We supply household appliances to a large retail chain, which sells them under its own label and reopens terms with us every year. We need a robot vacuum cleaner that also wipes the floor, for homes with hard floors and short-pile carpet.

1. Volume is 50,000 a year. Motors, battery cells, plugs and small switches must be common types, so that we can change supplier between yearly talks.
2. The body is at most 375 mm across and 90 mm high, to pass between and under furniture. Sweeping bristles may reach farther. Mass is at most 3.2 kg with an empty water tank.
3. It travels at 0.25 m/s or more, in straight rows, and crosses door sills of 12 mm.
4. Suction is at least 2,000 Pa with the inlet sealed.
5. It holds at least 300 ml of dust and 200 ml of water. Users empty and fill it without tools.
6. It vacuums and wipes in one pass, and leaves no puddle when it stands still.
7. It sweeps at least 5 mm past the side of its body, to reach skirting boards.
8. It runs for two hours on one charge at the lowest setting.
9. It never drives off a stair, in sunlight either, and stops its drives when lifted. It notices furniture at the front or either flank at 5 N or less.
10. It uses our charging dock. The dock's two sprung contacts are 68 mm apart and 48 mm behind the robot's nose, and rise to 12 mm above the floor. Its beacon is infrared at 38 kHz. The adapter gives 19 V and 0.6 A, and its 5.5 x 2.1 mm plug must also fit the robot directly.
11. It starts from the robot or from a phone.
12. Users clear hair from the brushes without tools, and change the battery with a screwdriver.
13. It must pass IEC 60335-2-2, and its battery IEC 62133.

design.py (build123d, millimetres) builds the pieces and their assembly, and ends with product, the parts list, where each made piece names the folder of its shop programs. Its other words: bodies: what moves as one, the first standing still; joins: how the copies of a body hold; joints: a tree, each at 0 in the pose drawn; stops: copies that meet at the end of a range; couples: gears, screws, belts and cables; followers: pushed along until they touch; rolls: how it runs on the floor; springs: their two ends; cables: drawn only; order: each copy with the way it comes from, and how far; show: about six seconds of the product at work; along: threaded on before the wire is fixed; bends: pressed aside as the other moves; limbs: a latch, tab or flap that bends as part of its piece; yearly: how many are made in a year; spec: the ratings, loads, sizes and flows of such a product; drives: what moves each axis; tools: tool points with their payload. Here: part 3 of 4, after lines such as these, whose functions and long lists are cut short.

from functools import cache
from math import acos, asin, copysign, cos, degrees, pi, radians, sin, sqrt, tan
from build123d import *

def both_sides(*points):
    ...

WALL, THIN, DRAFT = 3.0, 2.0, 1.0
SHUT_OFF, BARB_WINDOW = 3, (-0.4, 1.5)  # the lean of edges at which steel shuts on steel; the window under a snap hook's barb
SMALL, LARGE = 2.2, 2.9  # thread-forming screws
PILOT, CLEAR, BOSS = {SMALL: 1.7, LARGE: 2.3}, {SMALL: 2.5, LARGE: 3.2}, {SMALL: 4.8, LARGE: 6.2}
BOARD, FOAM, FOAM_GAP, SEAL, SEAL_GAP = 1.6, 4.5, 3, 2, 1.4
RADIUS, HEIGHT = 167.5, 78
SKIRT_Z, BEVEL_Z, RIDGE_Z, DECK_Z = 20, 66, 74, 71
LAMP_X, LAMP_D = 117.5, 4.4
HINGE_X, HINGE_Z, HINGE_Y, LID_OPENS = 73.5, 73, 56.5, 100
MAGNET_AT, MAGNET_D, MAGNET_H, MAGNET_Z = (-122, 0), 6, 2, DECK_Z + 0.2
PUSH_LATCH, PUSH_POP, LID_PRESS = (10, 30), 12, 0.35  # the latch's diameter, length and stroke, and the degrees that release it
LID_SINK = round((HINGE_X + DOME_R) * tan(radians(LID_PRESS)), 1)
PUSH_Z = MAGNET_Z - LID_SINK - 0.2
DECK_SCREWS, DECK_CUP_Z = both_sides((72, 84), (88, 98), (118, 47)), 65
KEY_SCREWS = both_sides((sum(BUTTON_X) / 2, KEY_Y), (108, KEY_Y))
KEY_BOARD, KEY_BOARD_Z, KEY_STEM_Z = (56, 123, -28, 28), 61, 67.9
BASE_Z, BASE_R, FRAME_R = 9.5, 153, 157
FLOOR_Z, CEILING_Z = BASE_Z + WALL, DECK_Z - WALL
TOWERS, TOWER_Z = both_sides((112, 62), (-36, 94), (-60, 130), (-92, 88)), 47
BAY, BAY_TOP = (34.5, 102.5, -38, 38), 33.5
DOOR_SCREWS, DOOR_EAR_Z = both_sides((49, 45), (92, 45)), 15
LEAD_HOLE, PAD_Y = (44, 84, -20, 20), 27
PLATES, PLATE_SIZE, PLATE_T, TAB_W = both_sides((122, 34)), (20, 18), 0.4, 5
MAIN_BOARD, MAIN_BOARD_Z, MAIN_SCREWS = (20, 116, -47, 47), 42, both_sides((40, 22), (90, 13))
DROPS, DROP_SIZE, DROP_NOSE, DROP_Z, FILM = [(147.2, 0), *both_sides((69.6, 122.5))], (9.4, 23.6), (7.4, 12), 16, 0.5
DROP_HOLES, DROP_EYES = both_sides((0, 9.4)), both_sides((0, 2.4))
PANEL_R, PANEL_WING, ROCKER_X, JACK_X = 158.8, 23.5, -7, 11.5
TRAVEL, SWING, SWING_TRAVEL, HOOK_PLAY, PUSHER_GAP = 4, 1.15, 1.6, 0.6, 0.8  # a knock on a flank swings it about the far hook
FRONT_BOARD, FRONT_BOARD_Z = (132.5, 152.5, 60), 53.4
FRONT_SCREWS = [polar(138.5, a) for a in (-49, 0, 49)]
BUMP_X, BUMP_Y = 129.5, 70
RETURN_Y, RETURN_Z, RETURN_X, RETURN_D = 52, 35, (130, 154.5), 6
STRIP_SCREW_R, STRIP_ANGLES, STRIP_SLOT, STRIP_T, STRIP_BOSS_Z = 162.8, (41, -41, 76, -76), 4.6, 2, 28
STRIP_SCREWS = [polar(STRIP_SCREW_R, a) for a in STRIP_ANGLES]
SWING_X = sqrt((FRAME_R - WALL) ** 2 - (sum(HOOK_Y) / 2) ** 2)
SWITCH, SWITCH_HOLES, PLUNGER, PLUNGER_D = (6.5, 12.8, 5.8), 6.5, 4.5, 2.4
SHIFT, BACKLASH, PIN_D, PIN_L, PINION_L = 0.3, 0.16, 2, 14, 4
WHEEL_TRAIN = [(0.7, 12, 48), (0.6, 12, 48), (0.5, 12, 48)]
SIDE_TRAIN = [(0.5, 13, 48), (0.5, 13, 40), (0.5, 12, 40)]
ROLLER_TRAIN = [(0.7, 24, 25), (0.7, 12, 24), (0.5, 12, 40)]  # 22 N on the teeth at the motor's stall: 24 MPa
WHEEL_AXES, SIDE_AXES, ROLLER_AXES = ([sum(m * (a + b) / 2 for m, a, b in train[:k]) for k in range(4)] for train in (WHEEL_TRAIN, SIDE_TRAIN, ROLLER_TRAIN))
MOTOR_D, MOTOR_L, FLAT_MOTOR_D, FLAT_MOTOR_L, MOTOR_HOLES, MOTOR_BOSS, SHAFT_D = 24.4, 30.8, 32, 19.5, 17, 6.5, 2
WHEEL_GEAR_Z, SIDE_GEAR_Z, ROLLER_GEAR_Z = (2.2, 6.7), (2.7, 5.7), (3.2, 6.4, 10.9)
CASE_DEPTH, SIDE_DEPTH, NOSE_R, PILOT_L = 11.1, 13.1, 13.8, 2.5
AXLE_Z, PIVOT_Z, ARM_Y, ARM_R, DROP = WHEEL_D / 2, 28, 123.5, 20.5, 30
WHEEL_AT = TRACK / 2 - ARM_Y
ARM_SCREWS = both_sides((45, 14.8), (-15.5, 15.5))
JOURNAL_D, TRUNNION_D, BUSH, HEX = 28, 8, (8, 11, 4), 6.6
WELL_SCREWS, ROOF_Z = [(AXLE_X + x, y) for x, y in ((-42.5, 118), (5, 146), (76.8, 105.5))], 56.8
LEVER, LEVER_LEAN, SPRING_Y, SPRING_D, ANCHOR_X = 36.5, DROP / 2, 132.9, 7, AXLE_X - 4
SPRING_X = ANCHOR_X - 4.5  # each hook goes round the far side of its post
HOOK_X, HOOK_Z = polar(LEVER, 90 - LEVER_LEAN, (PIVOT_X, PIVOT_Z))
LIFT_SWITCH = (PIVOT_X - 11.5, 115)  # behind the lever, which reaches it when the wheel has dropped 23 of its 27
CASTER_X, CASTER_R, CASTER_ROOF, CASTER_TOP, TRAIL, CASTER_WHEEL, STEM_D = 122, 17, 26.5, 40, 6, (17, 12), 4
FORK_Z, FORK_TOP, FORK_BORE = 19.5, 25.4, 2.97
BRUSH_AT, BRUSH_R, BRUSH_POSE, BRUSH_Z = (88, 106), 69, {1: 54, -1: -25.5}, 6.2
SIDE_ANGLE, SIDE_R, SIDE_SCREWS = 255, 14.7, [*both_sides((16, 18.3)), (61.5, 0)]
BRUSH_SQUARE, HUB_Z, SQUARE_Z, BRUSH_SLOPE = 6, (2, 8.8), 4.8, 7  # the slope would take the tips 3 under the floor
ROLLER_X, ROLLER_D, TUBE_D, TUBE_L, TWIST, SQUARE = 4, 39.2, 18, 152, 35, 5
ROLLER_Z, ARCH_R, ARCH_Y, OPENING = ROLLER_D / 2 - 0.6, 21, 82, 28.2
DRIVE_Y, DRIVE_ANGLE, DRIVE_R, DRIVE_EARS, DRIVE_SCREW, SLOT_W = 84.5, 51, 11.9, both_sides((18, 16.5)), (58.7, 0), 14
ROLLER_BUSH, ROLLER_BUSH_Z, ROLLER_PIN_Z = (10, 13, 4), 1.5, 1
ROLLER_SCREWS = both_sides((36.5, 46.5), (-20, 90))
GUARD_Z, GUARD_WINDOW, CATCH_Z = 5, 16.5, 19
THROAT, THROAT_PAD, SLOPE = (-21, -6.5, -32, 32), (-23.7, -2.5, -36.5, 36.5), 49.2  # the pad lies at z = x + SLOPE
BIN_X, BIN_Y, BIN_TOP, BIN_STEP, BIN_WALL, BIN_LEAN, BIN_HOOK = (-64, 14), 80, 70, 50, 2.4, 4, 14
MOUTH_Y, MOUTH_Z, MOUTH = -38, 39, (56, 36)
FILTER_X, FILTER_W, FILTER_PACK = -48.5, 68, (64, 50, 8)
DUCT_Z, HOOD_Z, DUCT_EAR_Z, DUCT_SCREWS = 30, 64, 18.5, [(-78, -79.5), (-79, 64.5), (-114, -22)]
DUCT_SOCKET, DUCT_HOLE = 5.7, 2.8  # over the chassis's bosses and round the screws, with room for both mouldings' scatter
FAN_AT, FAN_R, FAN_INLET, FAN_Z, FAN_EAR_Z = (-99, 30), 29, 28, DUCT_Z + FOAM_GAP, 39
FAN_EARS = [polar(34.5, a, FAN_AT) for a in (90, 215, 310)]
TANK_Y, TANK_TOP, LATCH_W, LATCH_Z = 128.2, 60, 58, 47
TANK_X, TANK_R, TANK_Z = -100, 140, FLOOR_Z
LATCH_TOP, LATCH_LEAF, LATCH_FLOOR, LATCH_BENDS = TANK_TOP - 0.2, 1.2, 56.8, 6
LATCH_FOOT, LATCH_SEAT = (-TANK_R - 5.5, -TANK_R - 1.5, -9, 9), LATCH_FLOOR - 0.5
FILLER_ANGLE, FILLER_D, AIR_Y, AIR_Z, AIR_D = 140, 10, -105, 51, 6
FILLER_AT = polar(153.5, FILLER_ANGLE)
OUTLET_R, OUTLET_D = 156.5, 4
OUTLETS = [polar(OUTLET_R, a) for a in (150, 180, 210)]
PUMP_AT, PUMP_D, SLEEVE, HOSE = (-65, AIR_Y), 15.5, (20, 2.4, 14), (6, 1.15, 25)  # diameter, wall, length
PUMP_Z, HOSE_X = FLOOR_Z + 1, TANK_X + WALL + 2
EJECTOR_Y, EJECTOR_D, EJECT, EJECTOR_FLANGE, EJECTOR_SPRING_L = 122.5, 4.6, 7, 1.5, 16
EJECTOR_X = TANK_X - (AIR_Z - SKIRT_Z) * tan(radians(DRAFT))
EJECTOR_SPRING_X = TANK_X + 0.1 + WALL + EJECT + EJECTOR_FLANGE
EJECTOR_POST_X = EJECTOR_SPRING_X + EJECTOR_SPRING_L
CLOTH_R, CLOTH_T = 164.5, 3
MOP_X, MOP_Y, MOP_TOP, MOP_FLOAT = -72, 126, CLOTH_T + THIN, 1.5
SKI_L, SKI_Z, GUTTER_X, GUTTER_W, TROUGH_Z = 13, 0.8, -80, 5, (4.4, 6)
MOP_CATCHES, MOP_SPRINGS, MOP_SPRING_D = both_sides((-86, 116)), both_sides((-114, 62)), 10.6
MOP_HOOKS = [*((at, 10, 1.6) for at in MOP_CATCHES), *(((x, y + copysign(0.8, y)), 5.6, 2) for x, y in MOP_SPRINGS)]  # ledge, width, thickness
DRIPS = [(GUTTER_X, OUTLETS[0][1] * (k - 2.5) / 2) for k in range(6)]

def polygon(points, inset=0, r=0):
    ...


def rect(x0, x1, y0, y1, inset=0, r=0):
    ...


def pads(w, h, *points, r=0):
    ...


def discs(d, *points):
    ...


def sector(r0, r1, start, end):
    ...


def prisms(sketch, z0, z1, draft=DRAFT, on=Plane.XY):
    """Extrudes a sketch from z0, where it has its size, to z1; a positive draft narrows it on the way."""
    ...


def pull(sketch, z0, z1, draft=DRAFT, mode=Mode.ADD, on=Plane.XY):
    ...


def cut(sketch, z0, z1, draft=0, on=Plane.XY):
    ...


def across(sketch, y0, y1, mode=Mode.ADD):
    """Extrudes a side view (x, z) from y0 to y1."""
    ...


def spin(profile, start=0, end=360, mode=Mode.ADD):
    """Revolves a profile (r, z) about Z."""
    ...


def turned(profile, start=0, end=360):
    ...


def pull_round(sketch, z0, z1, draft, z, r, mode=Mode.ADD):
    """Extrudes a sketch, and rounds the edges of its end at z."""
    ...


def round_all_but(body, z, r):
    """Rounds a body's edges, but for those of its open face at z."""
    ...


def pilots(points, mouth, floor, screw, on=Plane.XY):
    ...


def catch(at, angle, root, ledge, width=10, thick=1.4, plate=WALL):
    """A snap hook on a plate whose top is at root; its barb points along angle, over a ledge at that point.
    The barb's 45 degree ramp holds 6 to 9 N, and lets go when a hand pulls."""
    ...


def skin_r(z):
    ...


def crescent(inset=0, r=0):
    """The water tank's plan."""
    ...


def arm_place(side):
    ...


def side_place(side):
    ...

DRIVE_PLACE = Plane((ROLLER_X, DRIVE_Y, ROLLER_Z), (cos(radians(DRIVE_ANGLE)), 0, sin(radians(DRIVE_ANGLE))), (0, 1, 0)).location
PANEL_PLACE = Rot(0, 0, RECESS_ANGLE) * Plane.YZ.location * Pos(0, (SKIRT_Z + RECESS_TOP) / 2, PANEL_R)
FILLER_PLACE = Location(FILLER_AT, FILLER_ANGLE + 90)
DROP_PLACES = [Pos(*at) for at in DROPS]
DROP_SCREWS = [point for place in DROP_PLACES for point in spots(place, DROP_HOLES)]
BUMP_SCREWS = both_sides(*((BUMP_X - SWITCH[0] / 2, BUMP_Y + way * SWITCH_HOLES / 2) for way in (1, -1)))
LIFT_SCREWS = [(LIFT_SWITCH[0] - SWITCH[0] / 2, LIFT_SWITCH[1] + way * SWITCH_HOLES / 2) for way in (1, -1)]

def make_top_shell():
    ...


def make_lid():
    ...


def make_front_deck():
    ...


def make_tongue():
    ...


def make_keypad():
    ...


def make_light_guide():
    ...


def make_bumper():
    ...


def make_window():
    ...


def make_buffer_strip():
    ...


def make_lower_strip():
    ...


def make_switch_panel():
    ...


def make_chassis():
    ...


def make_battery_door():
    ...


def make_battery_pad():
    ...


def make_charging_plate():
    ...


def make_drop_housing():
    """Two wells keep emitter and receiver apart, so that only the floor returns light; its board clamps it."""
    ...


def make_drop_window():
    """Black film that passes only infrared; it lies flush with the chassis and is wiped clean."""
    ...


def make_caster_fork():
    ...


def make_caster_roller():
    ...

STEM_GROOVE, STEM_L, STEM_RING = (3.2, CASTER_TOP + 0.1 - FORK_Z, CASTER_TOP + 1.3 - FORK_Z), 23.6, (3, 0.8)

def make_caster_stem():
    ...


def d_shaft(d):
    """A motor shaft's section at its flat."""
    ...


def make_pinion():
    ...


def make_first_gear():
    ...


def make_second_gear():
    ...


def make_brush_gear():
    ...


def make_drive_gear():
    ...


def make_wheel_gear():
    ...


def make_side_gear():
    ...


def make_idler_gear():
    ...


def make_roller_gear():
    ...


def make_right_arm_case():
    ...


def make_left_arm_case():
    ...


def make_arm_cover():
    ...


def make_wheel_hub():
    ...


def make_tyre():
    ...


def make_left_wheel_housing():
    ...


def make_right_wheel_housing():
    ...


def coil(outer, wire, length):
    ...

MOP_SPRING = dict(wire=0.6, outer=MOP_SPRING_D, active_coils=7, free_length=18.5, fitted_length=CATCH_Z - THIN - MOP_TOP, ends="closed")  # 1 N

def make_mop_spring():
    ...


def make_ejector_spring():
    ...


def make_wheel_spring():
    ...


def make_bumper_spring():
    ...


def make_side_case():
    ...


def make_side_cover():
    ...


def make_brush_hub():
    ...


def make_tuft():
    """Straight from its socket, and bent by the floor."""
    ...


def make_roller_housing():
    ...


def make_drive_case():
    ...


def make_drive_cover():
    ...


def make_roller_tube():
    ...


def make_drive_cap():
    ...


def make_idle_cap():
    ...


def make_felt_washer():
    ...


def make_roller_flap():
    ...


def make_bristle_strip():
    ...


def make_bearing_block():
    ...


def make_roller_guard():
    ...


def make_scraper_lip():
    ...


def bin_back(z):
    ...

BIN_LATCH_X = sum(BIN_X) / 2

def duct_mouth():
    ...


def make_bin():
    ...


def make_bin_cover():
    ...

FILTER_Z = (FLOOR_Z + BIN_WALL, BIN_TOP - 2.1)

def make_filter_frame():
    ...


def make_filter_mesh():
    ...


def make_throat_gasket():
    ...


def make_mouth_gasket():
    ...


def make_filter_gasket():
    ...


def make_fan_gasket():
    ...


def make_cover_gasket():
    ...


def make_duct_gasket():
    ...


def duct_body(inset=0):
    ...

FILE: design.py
def make_fan_duct():
    with BuildPart() as duct:
        add(duct_body())
        pull(discs(9.6, *DUCT_SCREWS), FLOOR_Z, DUCT_EAR_Z + THIN)
        add(duct_body(WALL), mode=Mode.SUBTRACT)
        cut(discs(DUCT_SOCKET, *DUCT_SCREWS), FLOOR_Z, DUCT_EAR_Z, 0.6)
        cut(discs(DUCT_HOLE, *DUCT_SCREWS), DUCT_EAR_Z, DUCT_EAR_Z + THIN)
        cut(discs(FAN_INLET + 2, FAN_AT), DUCT_Z - WALL, DUCT_Z)
        add(duct_mouth(), mode=Mode.SUBTRACT)
        cut(discs(2 * RADIUS), FLOOR_Z, FLOOR_Z + SEAL_GAP)  # its ears stand on the bosses, and its rim on foam
        # Stepped posts for the blower's grommets
        pull(discs(6.4, *FAN_EARS), FAN_EAR_Z - 3, DUCT_Z - 1, -DRAFT)
        pull(discs(4.4, *FAN_EARS), FAN_EAR_Z + 4.6, FAN_EAR_Z - 3, -0.5)
        pilots(FAN_EARS, FAN_EAR_Z + 4.6, FAN_EAR_Z - 5.5, SMALL)
        cut(discs(2.8, *FAN_EARS), DUCT_Z - 1.5 * WALL, FAN_EAR_Z - 7, DRAFT)
    return duct.part


# Water tank and mop

def tank_body(inset=0):
    with BuildPart() as body:
        pull(crescent(inset), SKIRT_Z, TANK_TOP - inset)
        half = LATCH_W / 2 + 0.5 + inset
        cut(rect(-180, -130, -half, half), LATCH_FLOOR - inset, TANK_TOP, -DRAFT)
        with BuildPart(mode=Mode.SUBTRACT):
            pull(rect(-180, -130, -half, half), LATCH_FLOOR - inset, LATCH_Z - 2.5 - inset, DRAFT)
            cut(discs(2 * (RADIUS - 4 - inset)), LATCH_Z - 2.5 - inset, TANK_TOP, DRAFT)
        if inset:
            round_all_but(body, SKIRT_Z, inset / 2)
        with BuildSketch(mode=Mode.PRIVATE) as recess:  # for the plug and its tab
            with Locations(FILLER_PLACE * Pos(6, 0)):
                SlotCenterToCenter(12, FILLER_D + 5 + 2 * inset)
        cut(recess.sketch, TANK_TOP - 2.5 - inset, TANK_TOP, -DRAFT)
    return body.part


def make_tank_shell():
    with BuildPart() as shell:
        add(tank_body())
        add(tank_body(THIN), mode=Mode.SUBTRACT)
        cut(discs(FILLER_D, FILLER_AT), TANK_TOP - 6, TANK_TOP)
        cut(discs(AIR_D, (AIR_Y, AIR_Z)), TANK_X, TANK_X - 4, on=Plane.YZ)
        cut(rect(*LATCH_FOOT, inset=-0.05), LATCH_FLOOR, LATCH_SEAT)  # locates the latch for welding
    return shell.part


def make_tank_base():
    with BuildPart() as base:
        pull(crescent(), SKIRT_Z, TANK_Z, 18)
        pull(crescent(THIN + 0.1, THIN / 2), SKIRT_Z, SKIRT_Z + 1.5, 3)  # tongue of the weld seam
        pull_round(crescent(THIN + 1.3, 1.8), SKIRT_Z + 1.5, TANK_Z + THIN, 5, TANK_Z + THIN, THIN / 2, Mode.SUBTRACT)
        cut(discs(OUTLET_D, *OUTLETS), TANK_Z, TANK_Z + THIN)
    return base.part


def latch_room():
    return prisms(rect(-180, 0, -LATCH_W / 2, LATCH_W / 2), LATCH_Z, LATCH_TOP, SHUT_OFF)  # the latch's sides lean for the mould's shut-off


def make_tank_latch():
    top, leaf, barb = LATCH_TOP, LATCH_LEAF, WALL + 1 - RADIUS
    with BuildPart() as latch:
        spin([(RADIUS - 4.5, top), (skin_r(top), top), (skin_r(LATCH_Z), LATCH_Z), (RADIUS - 2.3, LATCH_Z), (RADIUS - 2.6, top - leaf), (RADIUS - 4.5, top - leaf)], 160, 200)
        add(latch_room(), mode=Mode.INTERSECT)
        # Leaf, its welded foot, and the barb behind the top shell's edge
        pull(rect(-RADIUS + 3, *LATCH_FOOT[1:]), top, top - leaf, 0)
        pull(rect(*LATCH_FOOT), top - leaf, LATCH_SEAT, 0)
        across(polygon([(barb, top), (barb + 0.05, top + 1.8), (barb + 0.6, top + 1.8), (barb + 4, top)]), -6, 6)
    return latch.part


def make_filler_plug():
    r = FILLER_D / 2
    with BuildPart() as plug:
        spin([(0, 0.5), (r - 1.8, 0.5), (r - 1.6, -4), (r - 0.3, -4), (r + 0.2, -3), (r + 0.2, 0), (r + 2, 0), (r + 2, 2.2), (0, 2.2)])
        pull(rect(r, r + 9, -3.5, 3.5, r=2), 1, 2.2, 0)  # pull tab
    return plug.part


def make_air_nipple():
    with BuildPart() as nipple:  # Z forward from the tank bay's wall
        spin([(1, -4), (1.7, -4), (2.2, -2.8), (2.2, -0.6), (4.5, -0.6), (4.5, 0.35), (3, 0.35), (3, WALL - 0.35), (4.5, WALL - 0.35), (4.5, WALL + 1.1), (2.1, WALL + 1.1), (2, 9), (1, 9)])
    return nipple.part


def make_ejector_pin():
    """Z forward from the tank's end face; its spring lies on the flange and round the tail."""
    r, flange, end = EJECTOR_D / 2, EJECTOR_SPRING_X - EJECTOR_X, EJECTOR_POST_X + EJECT + WALL - EJECTOR_X
    return turned([(0, 0), (r - 0.6, 0), (r, 0.6), (r, flange - EJECTOR_FLANGE), (4, flange - EJECTOR_FLANGE), (4, flange), (r, flange), (r, end - 0.6), (r - 0.6, end), (0, end)])


def make_pump_sleeve():
    return coil(*SLEEVE)


def make_air_hose():
    return coil(*HOSE)


def mop_plan(inset=0, front=MOP_X, r=8):
    with BuildSketch() as sketch:
        Circle(CLOTH_R - inset)
        add(rect(-200, front, inset - MOP_Y, MOP_Y - inset), mode=Mode.INTERSECT)
        fillet(sketch.vertices(), r)
    return sketch.sketch


def mop_room():
    return prisms(mop_plan(2, MOP_X + SKI_L, 3), SKI_Z, BASE_Z, SHUT_OFF)


def water_ways(wall=0):
    """A trough from under each outlet, and the gutter that they feed."""
    width = GUTTER_W + 2 * wall
    with BuildSketch() as sketch:
        add(pads(width, 2 * DRIPS[-1][1] + width, (GUTTER_X, 0), r=2 + wall))
        for x, y in OUTLETS:
            add(rect(x - width / 2 - wall, GUTTER_X, y - width / 2, y + width / 2, r=2))
    return sketch.sketch


def make_mop_holder():
    top, tip, (low, high) = BASE_Z - MOP_FLOAT, MOP_X + SKI_L, TROUGH_Z
    with BuildPart() as holder:
        # A plate with a low rim, and a ski of 30 degrees that hides the cloth's front edge from sills
        across(polygon([(-CLOTH_R, CLOTH_T), (MOP_X + 0.2, CLOTH_T), (MOP_X + 0.3, SKI_Z), (MOP_X + 2.3, SKI_Z), (tip + 0.2, top - 0.8), (tip + 0.2, top),
                        (tip - 2.5, top), (MOP_X + 5.8, MOP_TOP), (MOP_X + 2, MOP_TOP), (MOP_X + 1.9, MOP_TOP + 1.5), (-CLOTH_R, MOP_TOP + 1.5)]), -MOP_Y, MOP_Y)
        add(mop_room(), mode=Mode.INTERSECT)
        cut(mop_plan(4, MOP_X + 3, 1), MOP_TOP + 1.5, MOP_TOP, DRAFT)
        # Troughs fall toward a gutter, whose holes wet the cloth's leading edge; their walls are the upper stop
        pull(water_ways(1.2), MOP_TOP, top)
        with BuildPart(mode=Mode.SUBTRACT):
            pull(water_ways(), low, top, -DRAFT)
            across(polygon([(-CLOTH_R, high), (GUTTER_X - GUTTER_W, low), (GUTTER_X - GUTTER_W, 0), (-CLOTH_R, 0)]), -MOP_Y, MOP_Y, Mode.SUBTRACT)
        cut(discs(3, *DRIPS), CLOTH_T, low)
        # Four hooks, on which it floats; the rear two stand on bosses that grip the springs' end coils
        pull(discs(MOP_SPRING_D - 2 * MOP_SPRING["wire"], *MOP_SPRINGS), MOP_TOP, MOP_TOP + 1.5, 0)
        for hook in mop_hooks():
            catch(*hook)
    return holder.part


def mop_hooks():
    roots = [MOP_TOP] * len(MOP_CATCHES) + [MOP_TOP + 1.5] * len(MOP_SPRINGS)
    return [(at, copysign(90, at[1]), root, CATCH_Z + MOP_FLOAT, width, thick, root - CLOTH_T) for (at, width, thick), root in zip(MOP_HOOKS, roots)]


def make_mop_cloth():
    with BuildPart() as cloth:
        pull(mop_plan(), 0, CLOTH_T, 0)
    return cloth.part


# Circuit boards, bare

def bare_board(outline, holes, d=2.4):
    with BuildPart() as board:
        pull(outline, 0, BOARD, 0)
        cut(discs(d, *holes), 0, BOARD)
    return board.part


def make_main_board():
    return bare_board(rect(*MAIN_BOARD, r=3), MAIN_SCREWS)


def make_sensor_board():
    return bare_board(sector(*FRONT_BOARD[:2], -FRONT_BOARD[2], FRONT_BOARD[2]), FRONT_SCREWS + BUMP_SCREWS)


def make_key_board():
    return bare_board(rect(*KEY_BOARD, r=2), KEY_SCREWS)


def make_drop_board():
    return bare_board(pads(*DROP_SIZE, r=3), DROP_HOLES)


# Bought parts

@cache
def make_screw(d, length):
    """ISO 7049 and ISO 7045 pan heads with a cross recess."""
    head, high, point = {SMALL: (4.2, 1.8, 1.75), LARGE: (5.5, 2.4, 2.3), 2.5: (5, 2.1, 0.3), 3: (5.6, 2.4, 0.35)}[d]
    with BuildPart() as screw:
        spin([(0, -length), (d / 2 - min(point, 0.4 * d), -length), (d / 2, point - length), (d / 2, 0), (head / 2, 0), (head / 2, high / 2), (head / 3, high), (0, high)])
        for angle in (0, 90):
            cut(Rot(0, 0, angle) * pads(d, d / 4), high, high / 2)
    return screw.part


def make_pin(d, length):
    return turned([(0, 0), (0.4 * d, 0), (d / 2, d / 10), (d / 2, length - d / 10), (0.4 * d, length), (0, length)])


def make_ring(bore, outer, length):
    return turned([(bore / 2, 0), (outer / 2, 0), (outer / 2, length), (bore / 2, length)])


def make_o_ring(bore, cord):
    with BuildPart() as ring:
        Torus((bore + cord) / 2, cord / 2)
    return ring.part


def make_push_latch():
    """A magnetic touch latch for a 10 mm bore; its flange's top is at z = 0."""
    (d, length), r = PUSH_LATCH, PUSH_LATCH[0] / 2
    return turned([(0, -length), (r - 0.5, -length), (r, 0.5 - length), (r, -1), (r + 1, -1), (r + 1, 0), (d / 3 + 0.05, 0), (d / 3 + 0.05, -PUSH_POP - 8), (0, -PUSH_POP - 8)])


def make_push_plunger():
    return make_pin(2 * PUSH_LATCH[0] / 3, PUSH_POP + 6)


def make_motor(d, length, screw, encoder=False):
    """A brushed motor's can: its face at z = 0, the shaft toward +Z."""
    with BuildPart() as motor:
        spin([(1.03, 1.7), (MOTOR_BOSS / 2, 1.7), (MOTOR_BOSS / 2, 0), (d / 2 - 0.5, 0), (d / 2, -0.5), (d / 2, -length), (3.2, -length), (3.2, -length - 1.2), (1.03, -length - 1.2)])
        cut(discs(screw, *both_sides((0, MOTOR_HOLES / 2))), 0, -3)
        pull(pads(2, 0.5, *both_sides((0, d / 2 - 3))), -length, -length - 3, 0)
        if encoder:
            pull(discs(d - 0.4), -length - 1.2, -length - 2.6, 0)
            cut(discs(2.6), -length - 1.2, -length - 2.6)
            pull(pads(3.6, 11, (9.4, 0)), -length - 2.6, -length - 6.6, 0)
    return motor.part


def make_rotor(length, encoder=False):
    with BuildPart() as rotor:
        pull(discs(SHAFT_D), 2, -length - 1, 0)
        pull(d_shaft(SHAFT_D), 2, 8, 0)
        if encoder:
            pull(discs(SHAFT_D), -length - 1, -length - 3.4, 0)
            pull(discs(13), -length - 3.4, -length - 6.2, 0)
    return rotor.part


def make_blower():
    ears = [(x - FAN_AT[0], y - FAN_AT[1]) for x, y in FAN_EARS]
    with BuildPart() as blower:
        spin([(0, 0), (FAN_R - 2, 0), (FAN_R, 2), (FAN_R, 18), (FAN_R - 2, 20), (14, 20), (14, 28), (0, 28)])
        pull(rect(8, FAN_R - 0.5, 0, 40), 1, 19, 0)
        pull(discs(11.5, *ears), FAN_EAR_Z - FAN_Z, FAN_EAR_Z - FAN_Z + 2, 0)
        cut(discs(6.6, *ears), 0, 20)
        cut(discs(2 * FAN_R - 4), 1.5, 18)
        cut(rect(9.5, FAN_R - 2.5, 0, 40), 2.5, 17.5)
        cut(discs(FAN_INLET), 0, 1.5)
        cut(discs(3.06), 18, 27)
        pull(pads(11, 6, (0, -19)), 20, 25, 0)  # socket of the built-in driver
    return blower.part


def make_impeller():
    r = FAN_R - 5
    with BuildPart() as impeller:
        spin([(FAN_INLET / 2 - 1, 2.2), (r, 7), (r, 8), (FAN_INLET / 2 - 1, 3.2)])
        spin([(0, 11), (3, 11), (6, 16), (r, 16), (r, 17.4), (1.5, 17.4), (1.5, 26.8), (0, 26.8)])
        with BuildPart():
            for k in range(9):
                pull(Rot(0, 0, 40 * k) * polygon([(13, 3), (19, -3), (20.5, -10), (21.3, -9.8), (19.8, -2.6), (13.6, 3.6)]), 2, 16.5, 0)
            spin([(FAN_INLET / 2 - 1, 2.7), (r, 7.5), (r, 17), (FAN_INLET / 2 - 1, 17)], mode=Mode.INTERSECT)
    return impeller.part


def make_grommet():
    return turned([(2.2, -3), (4.5, -3), (4.5, 0), (3.3, 0), (3.3, 2), (4.5, 2), (4.5, 5), (2.2, 5)])


def make_pump():
    outlet = AIR_Z - PUMP_Z
    with BuildPart() as pump:
        spin([(0, 0), (PUMP_D / 2, 0), (PUMP_D / 2, 19), (8.5, 19), (8.5, 30), (3, 30), (3, outlet + 3), (0, outlet + 3)])
        pull(discs(4, (0, outlet)), 0, -10, 0, on=Plane.YZ)
        cut(discs(2, (0, outlet)), 0, -10, on=Plane.YZ)
        pull(pads(5, 3, (0, 9.5)), 20, 23, 0)
        pull(pads(1, 0.4, (-1.2, 10), (1.2, 10)), 23, 26, 0)
    return pump.part


def make_valve(d):
    """A duckbill that snaps into a hole of diameter d in a thin wall."""
    r = d / 2
    return turned([(0.5, -d), (1.1, -d), (r + 0.5, -0.5), (r + 0.5, 0), (r + 0.1, 0), (r + 0.1, THIN), (r + 1, THIN), (r + 1, THIN + 0.6), (d / 3, THIN + 0.6), (d / 3, -0.5)])


def make_battery():
    with BuildPart() as pack:  # four 18650 cells side by side, sleeved with their protection board
        with BuildSketch(Plane.YZ):
            SlotOverall(74.5, 19)
        extrude(amount=33.5, both=True)
    return pack.part


def make_filter_pack():
    w, h, deep = FILTER_PACK
    folds = [(w * (k / 24 - 0.5), (deep - 1) * (k % 2)) for k in range(25)]
    with BuildPart() as pack:
        across(polygon([*folds, *((x, z + 1) for x, z in folds[::-1])]), -h / 2, h / 2)
        with BuildPart():
            pull(pads(w, h, r=1), 0, deep, 0)
            cut(pads(w - 2, h - 2), 0, deep)
        pull(pads(w, h, r=1), 0, deep, 0, Mode.INTERSECT)
    return pack.part


def make_switch():
    """A detector switch lying on z = 0, its face at x = 0 and its plunger toward +X."""
    depth, length, high = SWITCH
    with BuildPart() as switch:
        pull(rect(-depth, 0, -length / 2, length / 2), 0, high, 0)
        cut(discs(2.3, *both_sides((-depth / 2, SWITCH_HOLES / 2))), 0, high)
        cut(discs(PLUNGER_D + 0.1, (0, high / 2)), 0, -5.5, on=Plane.YZ)
        pull(pads(2.5, 0.9, *both_sides((-depth - 1.25, 3))), high / 2 - 0.2, high / 2 + 0.2, 0)
    return switch.part


def make_plunger():
    with BuildPart() as plunger:
        pull(discs(PLUNGER_D, (0, SWITCH[2] / 2)), -1.5, PLUNGER, 0, on=Plane.YZ)
        fillet(plunger.edges().sort_by(Axis.X)[-1], PLUNGER_D / 2 - 0.1)
    return plunger.part


def make_rocker():
    with BuildPart() as rocker:
        pull(pads(19, 12.7), 0, -11, 0)
        pull(pads(21, 15), 0, 2, 0)
        pull(pads(0.8, 4.8, (-3.5, 0), (3.5, 0)), -11, -17.1, 0)
        across(polygon([(-8.3, 2), (8.3, 2), (8.3, 5.1), (-8.3, 3.1)]), -5, 5)
    return rocker.part


def make_jack():
    return turned([(0, -13), (3.25, -13), (3.25, -8), (4, -8), (4, 0), (5, 0), (5, 2), (2.85, 2), (2.85, -7), (1, -7), (1, 1), (0, 1)])


def make_jack_nut():
    with BuildPart() as nut:
        with BuildSketch():
            RegularPolygon(6.5, 6, major_radius=False)
            Circle(4, mode=Mode.SUBTRACT)
        extrude(amount=4)
    return nut.part


# Places

SIDES = {1: "left", -1: "right"}
FLIP = Rot(180, 0, 0)
ROLLER_PLACE = DRIVE_PLACE * Pos(0, 0, -DRIVE_Y)


def from_above(points, z):
    return [Pos(x, y, z) for x, y in points]


def from_below(points, z):
    return [Pos(x, y, z) * FLIP for x, y in points]


def on_axis(train, axes, k, z, start=0):
    """The place of a train's k-th shaft, turned so that its teeth mesh."""
    for _, driver, driven in train[:k]:
        start = 180 + 180 / driver - start * driven / driver
    return Location((axes[k], 0, z), (0, 0, start))


def in_arm(side, k, z):
    return arm_place(side) * on_axis(WHEEL_TRAIN, WHEEL_AXES, k, z)


def in_side(side, k, z):
    return side_place(side) * on_axis(SIDE_TRAIN, SIDE_AXES, k, z, BRUSH_POSE[side] - side * SIDE_ANGLE)


def in_drive(k, z):
    return DRIVE_PLACE * on_axis(ROLLER_TRAIN, ROLLER_AXES, k, z)


def facing(origin, way):
    return Plane(origin, (0, 1, 0), way).location


def lift_switch(side):
    return Pos(LIFT_SWITCH[0], side * LIFT_SWITCH[1], ROOF_Z)


def bump_switch(side):
    return Pos(BUMP_X, side * BUMP_Y, FRONT_BOARD_Z - SWITCH[2])


def motor_screws(x):
    return both_sides((x, MOTOR_HOLES / 2))

# Each screw's size, and its places by what it fastens
SCREWS = {
    "Large screw": ((LARGE, 9.5), {
        "top shell": from_below(TOWERS, TOWER_Z - WALL),
        "door": from_below(DOOR_SCREWS, DOOR_EAR_Z - THIN),
        **{f"{name} housing": from_above([(x, side * y) for x, y in WELL_SCREWS], PIVOT_Z + WALL) for side, name in SIDES.items()},
        **{f"{name} wheel": [in_arm(side, 0, WHEEL_AT - 5) * FLIP] for side, name in SIDES.items()}}),
    "Gearbox screw": ((LARGE, 13), {f"{name} gearbox": [side_place(side) * p for p in from_above(SIDE_SCREWS, SIDE_DEPTH + THIN)] for side, name in SIDES.items()}),
    "Small screw": ((SMALL, 6.5), {
        "deck": from_below(DECK_SCREWS, DECK_CUP_Z - THIN),
        "key board": from_below(KEY_SCREWS, KEY_BOARD_Z),
        "sensor board": from_below(FRONT_SCREWS, FRONT_BOARD_Z),
        "main board": from_above(MAIN_SCREWS, MAIN_BOARD_Z + BOARD),
        "drop sensors": from_above(DROP_SCREWS, DROP_Z + BOARD),
        "strip": from_below(STRIP_SCREWS, SKIRT_Z - STRIP_T),
        "roller housing": from_above(ROLLER_SCREWS, ROLLER_Z + THIN),
        "duct": from_above(DUCT_SCREWS, DUCT_EAR_Z + THIN),
        "drive cover": [DRIVE_PLACE * Pos(*DRIVE_SCREW, CASE_DEPTH + THIN)],
        **{f"{name} cover": [arm_place(side) * p for p in from_above(ARM_SCREWS, CASE_DEPTH + THIN)] for side, name in SIDES.items()},
        **{f"{name} brush": [in_side(side, 0, SQUARE_Z - 1 - FLOOR_Z) * FLIP] for side, name in SIDES.items()}}),
    "Medium screw": ((SMALL, 9.5), {
        "drive": [DRIVE_PLACE * p for p in from_above(DRIVE_EARS, CASE_DEPTH + THIN)],
        "blower": from_above(FAN_EARS, FAN_EAR_Z + 5.1)}),
    "Switch screw": ((SMALL, 13), {
        "bump switches": from_below(BUMP_SCREWS, FRONT_BOARD_Z - SWITCH[2]),
        **{f"{name} switch": from_above([(x, side * y) for x, y in LIFT_SCREWS], ROOF_Z + SWITCH[2]) for side, name in SIDES.items()}}),
    # The motors take 2 mm of screw and no more. Their screws have a locking patch, which the standard's name lacks
    "Motor screw": ((3, 4), {
        **{f"{name} wheel motor": [arm_place(side) * p for p in from_above(motor_screws(WHEEL_AXES[3]), THIN)] for side, name in SIDES.items()},
        "roller motor": [DRIVE_PLACE * p for p in from_above(motor_screws(ROLLER_AXES[3]), THIN)]}),
    "Side motor screw": ((2.5, 4), {f"{name} side motor": [side_place(side) * p for p in from_below(motor_screws(SIDE_AXES[3]), SIDE_DEPTH)] for side, name in SIDES.items()}),
}


def screw_copies(piece):
    size, groups = SCREWS[piece]
    return [place * make_screw(*size) for places in groups.values() for place in places]


def copies(make, places):
    part = make()
    return [place * part for place in places]


if __name__ == "__main__":
    filter_z = sum(FILTER_Z) / 2
    throat_x = (THROAT_PAD[0] + THROAT_PAD[1]) / 2 - 0.2
    lean = radians(BIN_LEAN)
    assembly = Compound(children=[
        Location() * make_chassis(),  # Chassis-1
        Location() * make_top_shell(),  # Top shell-1
        Location() * make_lid(),  # Lid-1
        Location() * make_front_deck(),  # Front deck-1
        Location() * make_tongue(),  # Tongue-1
        Location() * make_keypad(),  # Keypad-1
        Pos(LAMP_X, 0) * make_light_guide(),  # Light guide-1
        Pos(*MAGNET_AT, MAGNET_Z) * make_ring(0, MAGNET_D, MAGNET_H),  # Magnet-1
        Pos(*MAGNET_AT, PUSH_Z) * make_push_latch(),  # Push latch-1
        Pos(*MAGNET_AT, MAGNET_Z) * FLIP * make_push_plunger(),  # Push latch plunger-1
        Location() * make_bumper(),  # Bumper-1
        Location() * make_window(),  # Window-1
        Location() * make_buffer_strip(),  # Buffer strip-1
        Location() * make_lower_strip(),  # Lower strip-1
        *copies(make_bumper_spring, [facing((RETURN_X[0], s * RETURN_Y, RETURN_Z), (1, 0, 0)) for s in SIDES]),  # Bumper spring
        *copies(make_switch, [*map(lift_switch, SIDES), *map(bump_switch, SIDES)]),  # Switch
        *copies(make_plunger, [*map(lift_switch, SIDES), *map(bump_switch, SIDES)]),  # Switch plunger
        Pos(0, 0, MAIN_BOARD_Z) * make_main_board(),  # Main board-1
        Pos(0, 0, FRONT_BOARD_Z) * make_sensor_board(),  # Sensor board-1
        Pos(0, 0, KEY_BOARD_Z) * make_key_board(),  # Key board-1
        *copies(make_drop_housing, DROP_PLACES),  # Drop sensor housing
        *copies(make_drop_window, from_above(DROPS, BASE_Z)),  # Drop sensor window
        *copies(make_drop_board, [p * Pos(0, 0, DROP_Z) for p in DROP_PLACES]),  # Drop sensor board
        PANEL_PLACE * make_switch_panel(),  # Switch panel-1
        PANEL_PLACE * Pos(ROCKER_X, 0, THIN) * make_rocker(),  # Main switch-1
        PANEL_PLACE * Pos(JACK_X, 0, THIN) * make_jack(),  # Charging jack-1
        PANEL_PLACE * Pos(JACK_X, 0, -4) * make_jack_nut(),  # Jack nut-1
        *copies(make_charging_plate, from_above(PLATES, BASE_Z - PLATE_T / 2)),  # Charging plate
        Pos((BAY[0] + BAY[1]) / 2, 0, FLOOR_Z + 9.5) * make_battery(),  # Battery-1
        *copies(make_battery_pad, from_above(both_sides(((BAY[0] + BAY[1]) / 2, PAD_Y)), BAY_TOP - 3)),  # Battery pad
        Location() * make_battery_door(),  # Battery door-1
        Pos(CASTER_X, 0) * make_caster_fork(),  # Caster fork-1
        Pos(CASTER_X, 0, FORK_Z) * make_caster_stem(),  # Caster stem-1
        Pos(CASTER_X, 0, CASTER_TOP + 0.5) * make_o_ring(*STEM_RING),  # Caster clip-1
        Location((CASTER_X - TRAIL, 0, CASTER_WHEEL[0] / 2), (90, 0, 0)) * make_caster_roller(),  # Caster roller-1
        Location((CASTER_X - TRAIL, 10, CASTER_WHEEL[0] / 2), (90, 0, 0)) * make_pin(3, 20),  # Caster axle-1
        Location() * make_left_wheel_housing(),  # Left wheel housing-1
        Location() * make_right_wheel_housing(),  # Right wheel housing-1
        arm_place(1) * make_left_arm_case(),  # Left arm case-1
        arm_place(-1) * make_right_arm_case(),  # Right arm case-1
        *copies(make_arm_cover, map(arm_place, SIDES)),  # Arm cover
        *copies(lambda: make_ring(*BUSH), [*(arm_place(s) * Pos(0, 0, z) for s in SIDES for z in (THIN - BUSH[2], CASE_DEPTH + 3 - BUSH[2])), DRIVE_PLACE * Pos(0, 0, CASE_DEPTH + 3 - BUSH[2])]),  # Bush
        *copies(lambda: make_motor(MOTOR_D, MOTOR_L, 3, True), [arm_place(s) * Pos(WHEEL_AXES[3], 0) for s in SIDES]),  # Wheel motor
        *copies(lambda: make_rotor(MOTOR_L, True), [in_arm(s, 3, 0) for s in SIDES]),  # Wheel rotor
        *copies(make_first_gear, [in_arm(s, 2, 2.2) for s in SIDES]),  # First gear
        *copies(make_second_gear, [in_arm(s, 1, CASE_DEPTH - 0.2) * FLIP for s in SIDES]),  # Second gear
        *copies(make_wheel_gear, [in_arm(s, 0, 0) for s in SIDES]),  # Wheel gear
        *copies(make_wheel_hub, [in_arm(s, 0, WHEEL_AT) for s in SIDES]),  # Wheel hub
        *copies(make_tyre, [in_arm(s, 0, WHEEL_AT) for s in SIDES]),  # Tyre
        *copies(make_wheel_spring, [facing((SPRING_X, s * SPRING_Y, HOOK_Z), (1, 0, 0)) for s in SIDES]),  # Wheel spring
        *copies(make_side_case, map(side_place, SIDES)),  # Side case
        *copies(make_side_cover, map(side_place, SIDES)),  # Side cover
        *copies(lambda: make_motor(FLAT_MOTOR_D, FLAT_MOTOR_L, 2.5), [side_place(s) * Pos(SIDE_AXES[3], 0, SIDE_DEPTH + THIN) * FLIP for s in SIDES]),  # Side motor
        *copies(lambda: make_rotor(FLAT_MOTOR_L), [in_side(s, 3, SIDE_DEPTH + THIN) * FLIP for s in SIDES]),  # Side rotor
        *copies(make_side_gear, [in_side(s, 0, 0) for s in SIDES]),  # Side gear
        *copies(make_brush_hub, [in_side(s, 0, BRUSH_Z - FLOOR_Z) for s in SIDES]),  # Brush hub
        *copies(make_tuft, [in_side(s, 0, BRUSH_Z - FLOOR_Z) * Rot(0, 0, 120 * k) for s in SIDES for k in range(3)]),  # Tuft
        *copies(make_brush_gear, [in_side(s, k, z) * FLIP for s in SIDES for k, z in ((1, 9.3), (2, 12.8))]),  # Brush gear
        *copies(make_pinion, [*(in_arm(s, 3, 2.2) for s in SIDES), *(in_side(s, 3, 8.9) for s in SIDES), in_drive(3, 3.3)]),  # Pinion
        *copies(lambda: make_pin(PIN_D, PIN_L), [*(in_arm(s, k, 0) for s in SIDES for k in (1, 2)), *(in_side(s, k, 0) for s in SIDES for k in (1, 2)), *(in_drive(k, ROLLER_PIN_Z) for k in (1, 2))]),  # Gear pin
        Location() * make_roller_housing(),  # Roller housing-1
        DRIVE_PLACE * make_drive_case(),  # Drive case-1
        DRIVE_PLACE * make_drive_cover(),  # Drive cover-1
        DRIVE_PLACE * Pos(ROLLER_AXES[3], 0) * make_motor(MOTOR_D, MOTOR_L, 3),  # Roller motor-1
        in_drive(3, 0) * make_rotor(MOTOR_L),  # Roller rotor-1
        DRIVE_PLACE * Pos(0, 0, ROLLER_BUSH_Z) * make_ring(*ROLLER_BUSH),  # Roller bush-1
        in_drive(2, ROLLER_GEAR_Z[0]) * make_drive_gear(),  # Drive gear-1
        in_drive(1, ROLLER_GEAR_Z[1]) * make_idler_gear(),  # Idler gear-1
        in_drive(0, 0) * make_roller_gear(),  # Roller gear-1
        ROLLER_PLACE * make_roller_tube(),  # Roller tube-1
        ROLLER_PLACE * Pos(0, 0, TUBE_L / 2) * make_drive_cap(),  # Drive cap-1
        ROLLER_PLACE * FLIP * Pos(0, 0, TUBE_L / 2) * make_idle_cap(),  # Idle cap-1
        ROLLER_PLACE * FLIP * Pos(0, 0, TUBE_L / 2 - 6.5) * make_pin(3, 14),  # Idle pin-1
        *copies(make_felt_washer, [ROLLER_PLACE * turn * Pos(0, 0, TUBE_L / 2 + THIN) for turn in (Location(), FLIP)]),  # Felt washer
        *copies(make_roller_flap, [ROLLER_PLACE * Rot(0, 0, a) for a in (0, 180)]),  # Roller flap
        *copies(make_bristle_strip, [ROLLER_PLACE * Rot(0, 0, a) for a in (90, 270)]),  # Bristle strip
        Location((ROLLER_X, -TUBE_L / 2 - 4.25, ROLLER_Z), (90, 0, 0)) * make_bearing_block(),  # Bearing block-1
        Location() * make_roller_guard(),  # Roller guard-1
        Pos(ROLLER_X - GUARD_WINDOW - 1, 0, GUARD_Z) * make_scraper_lip(),  # Scraper lip-1
        facing((throat_x, 0, throat_x + SLOPE), (-1, 0, 1)) * make_throat_gasket(),  # Throat gasket-1
        Location() * make_bin(),  # Bin-1
        Location() * make_bin_cover(),  # Bin cover-1
        Pos(0, 0, BIN_TOP - SEAL) * make_cover_gasket(),  # Cover gasket-1
        facing((bin_back(filter_z) + BIN_WALL, MOUTH_Y, filter_z), (cos(lean), 0, sin(lean))) * make_filter_gasket(),  # Filter gasket-1
        Location() * make_filter_frame(),  # Filter frame-1
        facing((FILTER_X - 1.5, MOUTH_Y, filter_z), (-1, 0, 0)) * make_filter_mesh(),  # Filter mesh-1
        facing((FILTER_X - 2, MOUTH_Y, filter_z), (-1, 0, 0)) * make_filter_pack(),  # Filter pack-1
        Location() * make_fan_duct(),  # Fan duct-1
        Pos(0, 0, FLOOR_Z) * make_duct_gasket(),  # Duct gasket-1
        facing((bin_back(MOUTH_Z) - FOAM_GAP, MOUTH_Y, MOUTH_Z), (cos(lean), 0, sin(lean))) * make_mouth_gasket(),  # Mouth gasket-1
        Pos(*FAN_AT, DUCT_Z) * make_fan_gasket(),  # Fan gasket-1
        Pos(*FAN_AT, FAN_Z) * make_blower(),  # Blower-1
        Pos(*FAN_AT, FAN_Z) * make_impeller(),  # Impeller-1
        *copies(make_grommet, from_above(FAN_EARS, FAN_EAR_Z)),  # Grommet
        *copies(lambda: make_ring(2.7, 6, 0.5), from_above(FAN_EARS, FAN_EAR_Z + 4.6)),  # Washer
        Pos(*PUMP_AT, FLOOR_Z) * make_pump_sleeve(),  # Pump sleeve-1
        Pos(*PUMP_AT, PUMP_Z) * make_pump(),  # Air pump-1
        facing((HOSE_X, AIR_Y, AIR_Z), (1, 0, 0)) * make_air_hose(),  # Air hose-1
        facing((TANK_X + 0.5, AIR_Y, AIR_Z), (1, 0, 0)) * make_air_nipple(),  # Air nipple-1
        Location() * make_tank_shell(),  # Tank shell-1
        Location() * make_tank_base(),  # Tank base-1
        Location() * make_tank_latch(),  # Tank latch-1
        FILLER_PLACE * Pos(0, 0, TANK_TOP - 2.5) * make_filler_plug(),  # Filler plug-1
        *copies(lambda: make_valve(OUTLET_D), from_above(OUTLETS, TANK_Z)),  # Outlet valve
        facing((TANK_X - THIN - (AIR_Z - SKIRT_Z) * tan(radians(DRAFT)), AIR_Y, AIR_Z), (1, 0, 0)) * make_valve(AIR_D),  # Inlet valve-1
        *copies(make_ejector_pin, [facing((EJECTOR_X, s * EJECTOR_Y, AIR_Z), (1, 0, 0)) for s in SIDES]),  # Ejector pin
        *copies(make_ejector_spring, [facing((EJECTOR_SPRING_X, s * EJECTOR_Y, AIR_Z), (1, 0, 0)) for s in SIDES]),  # Ejector spring
        *copies(make_mop_spring, from_above(MOP_SPRINGS, MOP_TOP)),  # Mop spring
        Location() * make_mop_holder(),  # Mop holder-1
        Location() * make_mop_cloth(),  # Mop cloth-1
        *screw_copies("Large screw"),  # Large screw
        *screw_copies("Gearbox screw"),  # Gearbox screw
        *screw_copies("Small screw"),  # Small screw
        *screw_copies("Medium screw"),  # Medium screw
        *screw_copies("Switch screw"),  # Switch screw
        *screw_copies("Motor screw"),  # Motor screw
        *screw_copies("Side motor screw"),  # Side motor screw
    ])


# The product

def screws(group):
    for piece, (_, groups) in SCREWS.items():
        names = [name for name, places in groups.items() for _ in places]
        if group in groups:
            return [f"{piece}-{k}" for k, name in enumerate(names, 1) if name == group]


def some(piece, *numbers):
    return [f"{piece}-{n}" for n in numbers]


def one(*pieces, n=1):
    return [f"{piece}-{n}" for piece in pieces]


def at(place, *point):
    return [round(v, 3) for v in (place * Pos(*point)).position]


def made(material, finish, *names, **more):
    return {name: {"folder": name.lower().replace(" ", "_"), "material": material, "finish": finish, **more} for name in names}


def bought(name, finish, material, grams, **more):
    return {"bought": name, "finish": finish, "material": material, "grams": grams, **more}


def motor(name, can, rotor, screw, pitch, grams):
    threads = [{"male": False, "d": screw, "pitch": pitch, "from": [x, y, 0], "to": [x, y, -3]} for x, y in motor_screws(0)]
    return {can: bought(name, "zinc steel", "steel", grams[0], threads=threads), rotor: bought(name, "steel", "steel", grams[1])}


def hinge(name, on, point, axis, **more):
    return {"name": name, "type": "hinge", "on": on, "moves": name, "at": list(point), "axis": list(axis), **more}


def slide(name, on, point, axis, span, **more):
    return {**hinge(name, on, point, axis, range=list(span), **more), "type": "slide"}


def put(names, way=(0, 0, 1), travel=70):
    return {"put": [names] if isinstance(names, str) else names, "from": list(way), "travel": travel}


def group(name, first, *steps):
    return {"group": name, "steps": [{"put": [first]}, *steps]}


def gearing(names, on, place, train, axes, axis, wheels, smalls):
    """The hinges of a train's four shafts, output first, and the couples between them."""
    hinges = [hinge(name, on, at(place, x, 0, 5), axis) for name, x in zip(names, axes)]
    return hinges, [{"follows": names[k + 1], "drive": names[k], "ratio": -driven / driver, "between": [smalls[k], wheels[k]]} for k, (_, driver, driven) in enumerate(train)]


GREY, DARK, BLACK, IVORY, SMOKE = "#6d7375 paint", "#454748 paint", "#1d1e20 plastic", "#e9e6dc plastic", "#3b3e40 plastic"
LATCH_NAME = f"magnetic push latch {PUSH_LATCH[0]} x {PUSH_LATCH[1]}, {PUSH_POP} mm stroke, 3 N, with knurled barrel"
SWITCH_NAME, BLOWER_NAME = "detector switch 30 V 0.1 A, 4 mm stroke", "brushless blower motor 14.4 V 28 W 2200 Pa, 15000 rpm, with driver"
pieces = {
    **made("PC-ABS", GREY, "Top shell", "Bumper"),
    **made("PC-ABS", DARK, "Lid", "Front deck"),
    **made("ABS", "#8b9193 paint", "Tongue", "Keypad"),
    **made("PC-ABS V0", BLACK, "Chassis", "Battery door", "Switch panel"),
    **made("PC-ABS", BLACK, "Left arm case", "Right arm case", "Arm cover", "Side case", "Side cover", "Drive case", "Drive cover"),
    **made("ABS", BLACK, "Lower strip", "Left wheel housing", "Right wheel housing", "Wheel hub", "Roller housing", "Roller tube", "Drive cap", "Idle cap", "Roller guard", "Fan duct", "Filter frame", "Mop holder", "Drop sensor housing"),
    **made("ABS", SMOKE, "Tank shell", "Tank base"),
    **made("PC-ABS", SMOKE, "Tank latch"),
    **made("ABS", "clear", "Bin", "Bin cover"),
    **made("PC", "#24282a plastic", "Window", "Light guide", "Drop sensor window"),
    **made("acetal (POM)", IVORY, "Pinion", "Second gear", "Side gear", "Idler gear", "Bearing block"),
    **made("acetal (POM)", BLACK, "Caster fork", "Ejector pin"),
    **made("PA6", IVORY, "First gear", "Wheel gear", "Brush gear", "Drive gear", "Roller gear", "Caster roller"),
    **made("TPE", "#55585a rubber", "Tyre"),
    **made("TPE", "black rubber", "Brush hub"),
    **made("rubber NR", "#2c2f30 rubber", "Buffer strip", "Scraper lip", "Pump sleeve"),
    **made("rubber NR", "#8d9294 rubber", "Roller flap"),
    **made("silicone", "#9aa0a2 rubber", "Filler plug", "Air nipple", "Air hose"),
    **made("foam", "black foam", "Throat gasket", "Mouth gasket", "Filter gasket", "Fan gasket", "Cover gasket", "Duct gasket", "Battery pad"),  # soft EPDM, 4 kPa at a third
    **made("felt", "white felt", "Felt washer"),
    **made("fabric", "white fabric", "Filter mesh"),
    **made("fabric", "#1f78b4 fabric", "Mop cloth"),
    **made("stainless steel 304", "stainless steel", "Wheel spring", "Bumper spring", "Mop spring", "Ejector spring", "Caster stem"),
    **made("brass C260", "nickel", "Charging plate", set=True),
    **made("FR4", "green", "Main board", "Sensor board", "Key board", "Drop sensor board"),
    **motor("DC motor RK-370 14.4 V 3 W 5600 rpm with Hall encoder", "Wheel motor", "Wheel rotor", 3, 0.5, (61, 3)),
    **motor("DC motor RK-370 14.4 V 7 W 8600 rpm", "Roller motor", "Roller rotor", 3, 0.5, (55, 1)),
    **motor("DC motor RF-500 14.4 V 1.5 W 5700 rpm", "Side motor", "Side rotor", 2.5, 0.45, (45.3, 0.7)),
    "Blower": bought(BLOWER_NAME, BLACK, "PBT-GF30", 95),
    "Impeller": bought(BLOWER_NAME, IVORY, "PBT-GF30", 35),
    "Switch": bought(SWITCH_NAME, BLACK, "PBT-GF30", 0.8),
    "Switch plunger": bought(SWITCH_NAME, "#c0281e plastic", "acetal (POM)", 0.1),
    "Push latch": bought(LATCH_NAME, BLACK, "acetal (POM)", 2.2),
    "Push latch plunger": bought(LATCH_NAME, BLACK, "acetal (POM)", 1),
    "Battery": bought("lithium-ion battery pack 4S1P 18650 14.4 V 2600 mAh with protection board and thermistor", "#2a62b8 plastic", "PVC", 195),
    "Air pump": bought("diaphragm air pump 030, 12 V 1 W", "zinc steel", "steel", 18),
    "Outlet valve": bought("duckbill valve 4 mm", "#d8dadb rubber", "silicone", 0.1),
    "Inlet valve": bought("duckbill valve 6 mm", "#d8dadb rubber", "silicone", 0.2),
    "Grommet": bought("vibration grommet 4.4 x 9", "black rubber", "rubber", 0.3),
    "Filter pack": bought("pleated H10 filter pack {} x {} x {}".format(*FILTER_PACK), "white paper", "paper", 6),
    "Tuft": bought("nylon bristle tuft 0.2 x 62", "#c9cbcb plastic", "nylon bristles", 0.4, flexible=True),
    "Bristle strip": bought("nylon bristle strip 10 x 150", "#303234 plastic", "nylon bristles", 3, flexible=True),
    "Bush": bought("sintered bronze bush ISO 2795 8x11x4", "bronze", "sintered bronze", 1.2),
    "Roller bush": bought("sintered bronze bush 10x13x4", "bronze", "sintered bronze", 1.4),
    "Main switch": {"bought": "SWITCH rocker"},
    "Charging jack": {"bought": "JACK 5.5x2.1"},
    "Jack nut": {"bought": "ISO4035 M8x1"},
    "Magnet": {"bought": f"MAGNET {MAGNET_D}x{MAGNET_H}"},
    "Caster clip": {"bought": "ORING {}x{}".format(*STEM_RING)},
    "Caster axle": bought("dowel pin 3x20 with one end knurled", "steel", "steel", 1.1),
    "Idle pin": bought("dowel pin 3x14 with one end knurled", "steel", "steel", 0.8),
    "Gear pin": {"bought": f"ISO2338 {PIN_D}x{PIN_L}"},
    "Washer": {"bought": "ISO7089 M2.5"},
    **{piece: {"bought": f"TAPPING {d}x{length}" if d in PILOT else f"ISO7045 M{d}x{length}"} for piece, ((d, length), _) in SCREWS.items()},
}

X, Y, Z, BACK, RIGHT, DOWN = (1, 0, 0), (0, 1, 0), (0, 0, 1), (-1, 0, 0), (0, -1, 0), (0, 0, -1)
bodies = {
    "frame": ["Chassis-1"],
    "lid": ["Lid-1", "Magnet-1"],
    "push latch": ["Push latch plunger-1"],
    "bumper": one("Bumper", "Window", "Buffer strip", "Lower strip") + screws("strip"),
    "caster": one("Caster fork", "Caster stem", "Caster clip", "Caster axle"),
    "caster roller": ["Caster roller-1"],
    "roller": one("Roller tube", "Drive cap", "Idle cap", "Idle pin", "Roller gear") + [c for piece in ("Felt washer", "Roller flap", "Bristle strip") for c in some(piece, 1, 2)],
    "roller idler": ["Idler gear-1"],
    "roller first gear": ["Drive gear-1"],
    "roller rotor": ["Roller rotor-1", "Pinion-5"],
    "fan": ["Impeller-1"],
    "bin": one("Bin", "Bin cover", "Cover gasket", "Filter gasket", "Filter frame", "Filter mesh", "Filter pack"),
    "tank": one("Tank shell", "Tank base", "Tank latch", "Filler plug", "Inlet valve") + some("Outlet valve", 1, 2, 3),
    "mop": one("Mop holder", "Mop cloth"),
}
joints, couples = gearing(["roller", "roller idler", "roller first gear", "roller rotor"], "frame", DRIVE_PLACE, ROLLER_TRAIN, ROLLER_AXES, Y, ["Roller gear-1", "Idler gear-1", "Drive gear-1"], ["Idler gear-1", "Drive gear-1", "Pinion-5"])
joints += [
    # Shut, the lid lies on the push latch, whose magnet holds it. Open, it leans on its tails, which yield at 16 N on its edge, where the robot slides away at 7
    hinge("lid", "frame", (HINGE_X, 0, HINGE_Z), Y, range=[-LID_PRESS, LID_OPENS], holds_by="hand"),
    slide("push latch", "frame", (*MAGNET_AT, PUSH_Z), Z, (-LID_SINK, PUSH_POP)),
    {**slide("bumper", "frame", (SWING_X, 0, RETURN_Z), BACK, ()), "type": "turn-slide", "about": list(Z),
     "range": {"slide": [0, TRAVEL], "turn": [-SWING, SWING]}, "after": {"bumper.slide": SWING_TRAVEL}},
    slide("mop", "frame", (MOP_SPRINGS[0][0], 0, MOP_TOP), Z, (-MOP_FLOAT, MOP_FLOAT), lifted=True),  # it also pitches and rolls within its hooks' play
    hinge("caster", "frame", (CASTER_X, 0, CASTER_ROOF), Z),
    hinge("caster roller", "caster", (CASTER_X - TRAIL, 0, CASTER_WHEEL[0] / 2), Y),
    hinge("fan", "frame", (*FAN_AT, FAN_Z + 22), Z),
    slide("bin", "frame", (BIN_LATCH_X, 0, BIN_TOP), Z, (0, 70), comes_out=True, after={"lid": LID_OPENS}, holds_by="hand"),
    slide("tank", "frame", (-TANK_R, 0, AIR_Z), BACK, (0, 70), comes_out=True, after={"tank latch": LATCH_BENDS - 0.5}, holds_by=["Tank latch-1", "Top shell-1"]),
]
stops = [
    *({"joint": "lid", "at": angle, "between": ["Lid-1", "Top shell-1"]} for angle in (-LID_PRESS, LID_OPENS)),
    *({"joint": "mop", "at": way * MOP_FLOAT, "between": ["Mop holder-1", "Chassis-1"]} for way in (1, -1)),
    {"joint": "tank latch", "at": LATCH_BENDS, "between": ["tank latch", "Tank shell-1"]},
    {"joint": "bumper.slide", "at": 0, "between": ["Lower strip-1", "Top shell-1"]},
    {"joint": "bumper.slide", "at": TRAVEL, "between": ["Bumper-1", "Top shell-1"]},
]
joins = [
    ["Push latch-1", "Top shell-1", "press"], ["Magnet-1", "Lid-1", "glue"],
    ["Window-1", "Bumper-1", "glue"], ["Buffer strip-1", "Bumper-1", "glue"],
    ["Main switch-1", "Switch panel-1", "snap"], *([c, "Chassis-1", "glue"] for c in ("Battery pad-1", "Battery pad-2", "Duct gasket-1")),
    *([f"Drop sensor window-{n}", f"Drop sensor housing-{n}", "glue"] for n in (1, 2, 3)),
    ["Caster stem-1", "Caster fork-1", "press"], ["Caster axle-1", "Caster fork-1", "press"],
    ["Pinion-5", "Roller rotor-1", "press"], ["Idle pin-1", "Idle cap-1", "press"],
    *([c, "Drive case-1", "press"] for c in ("Gear pin-9", "Gear pin-10", "Roller bush-1")), ["Bush-5", "Drive cover-1", "press"],
    *([c, "Roller tube-1", "glue"] for c in one("Drive cap", "Idle cap") + some("Roller flap", 1, 2) + some("Bristle strip", 1, 2)),
    ["Roller guard-1", "Chassis-1", "snap"], ["Scraper lip-1", "Roller guard-1", "glue"],
    ["Throat gasket-1", "Roller housing-1", "glue"], ["Mouth gasket-1", "Fan duct-1", "glue"], ["Fan gasket-1", "Fan duct-1", "glue"],
    ["Bin cover-1", "Bin-1", "snap"], ["Cover gasket-1", "Bin cover-1", "glue"], ["Filter gasket-1", "Bin-1", "glue"], ["Filter mesh-1", "Filter frame-1", "glue"], ["Filter pack-1", "Filter frame-1", "glue"],
    ["Pump sleeve-1", "Chassis-1", "press"], ["Air pump-1", "Pump sleeve-1", "press"], *(["Air hose-1", c, "press"] for c in one("Air pump", "Air nipple")),
    ["Tank base-1", "Tank shell-1", "weld"], ["Tank latch-1", "Tank shell-1", "weld"], ["Filler plug-1", "Tank shell-1", "press"], ["Inlet valve-1", "Tank shell-1", "press"],
    *([c, "Tank base-1", "press"] for c in some("Outlet valve", 1, 2, 3)),
    ["Mop holder-1", "Chassis-1", "snap"], ["Mop cloth-1", "Mop holder-1", "glue"],  # the cloth clings to self-adhesive hook tape, and peels off for washing
    *([c, "Chassis-1", "stake"] for c in some("Charging plate", 1, 2)),  # its two tabs are folded over, not upset
]
drives = [
    {"joint": "roller", "by": ["Roller motor-1", "Roller rotor-1"], "rated": 0.04, "peak": 0.2, "speed": 7200},
    {"joint": "fan", "by": ["Blower-1", "Impeller-1"], "rated": 0.013, "peak": 0.03, "speed": 90000},
]
followers = [{"joint": "push latch", "between": ["Push latch plunger-1", "Magnet-1"], "toward": 1}]
springs, wheel_steps, brush_steps, side_steps, ejector_steps = [], [], [], [], []
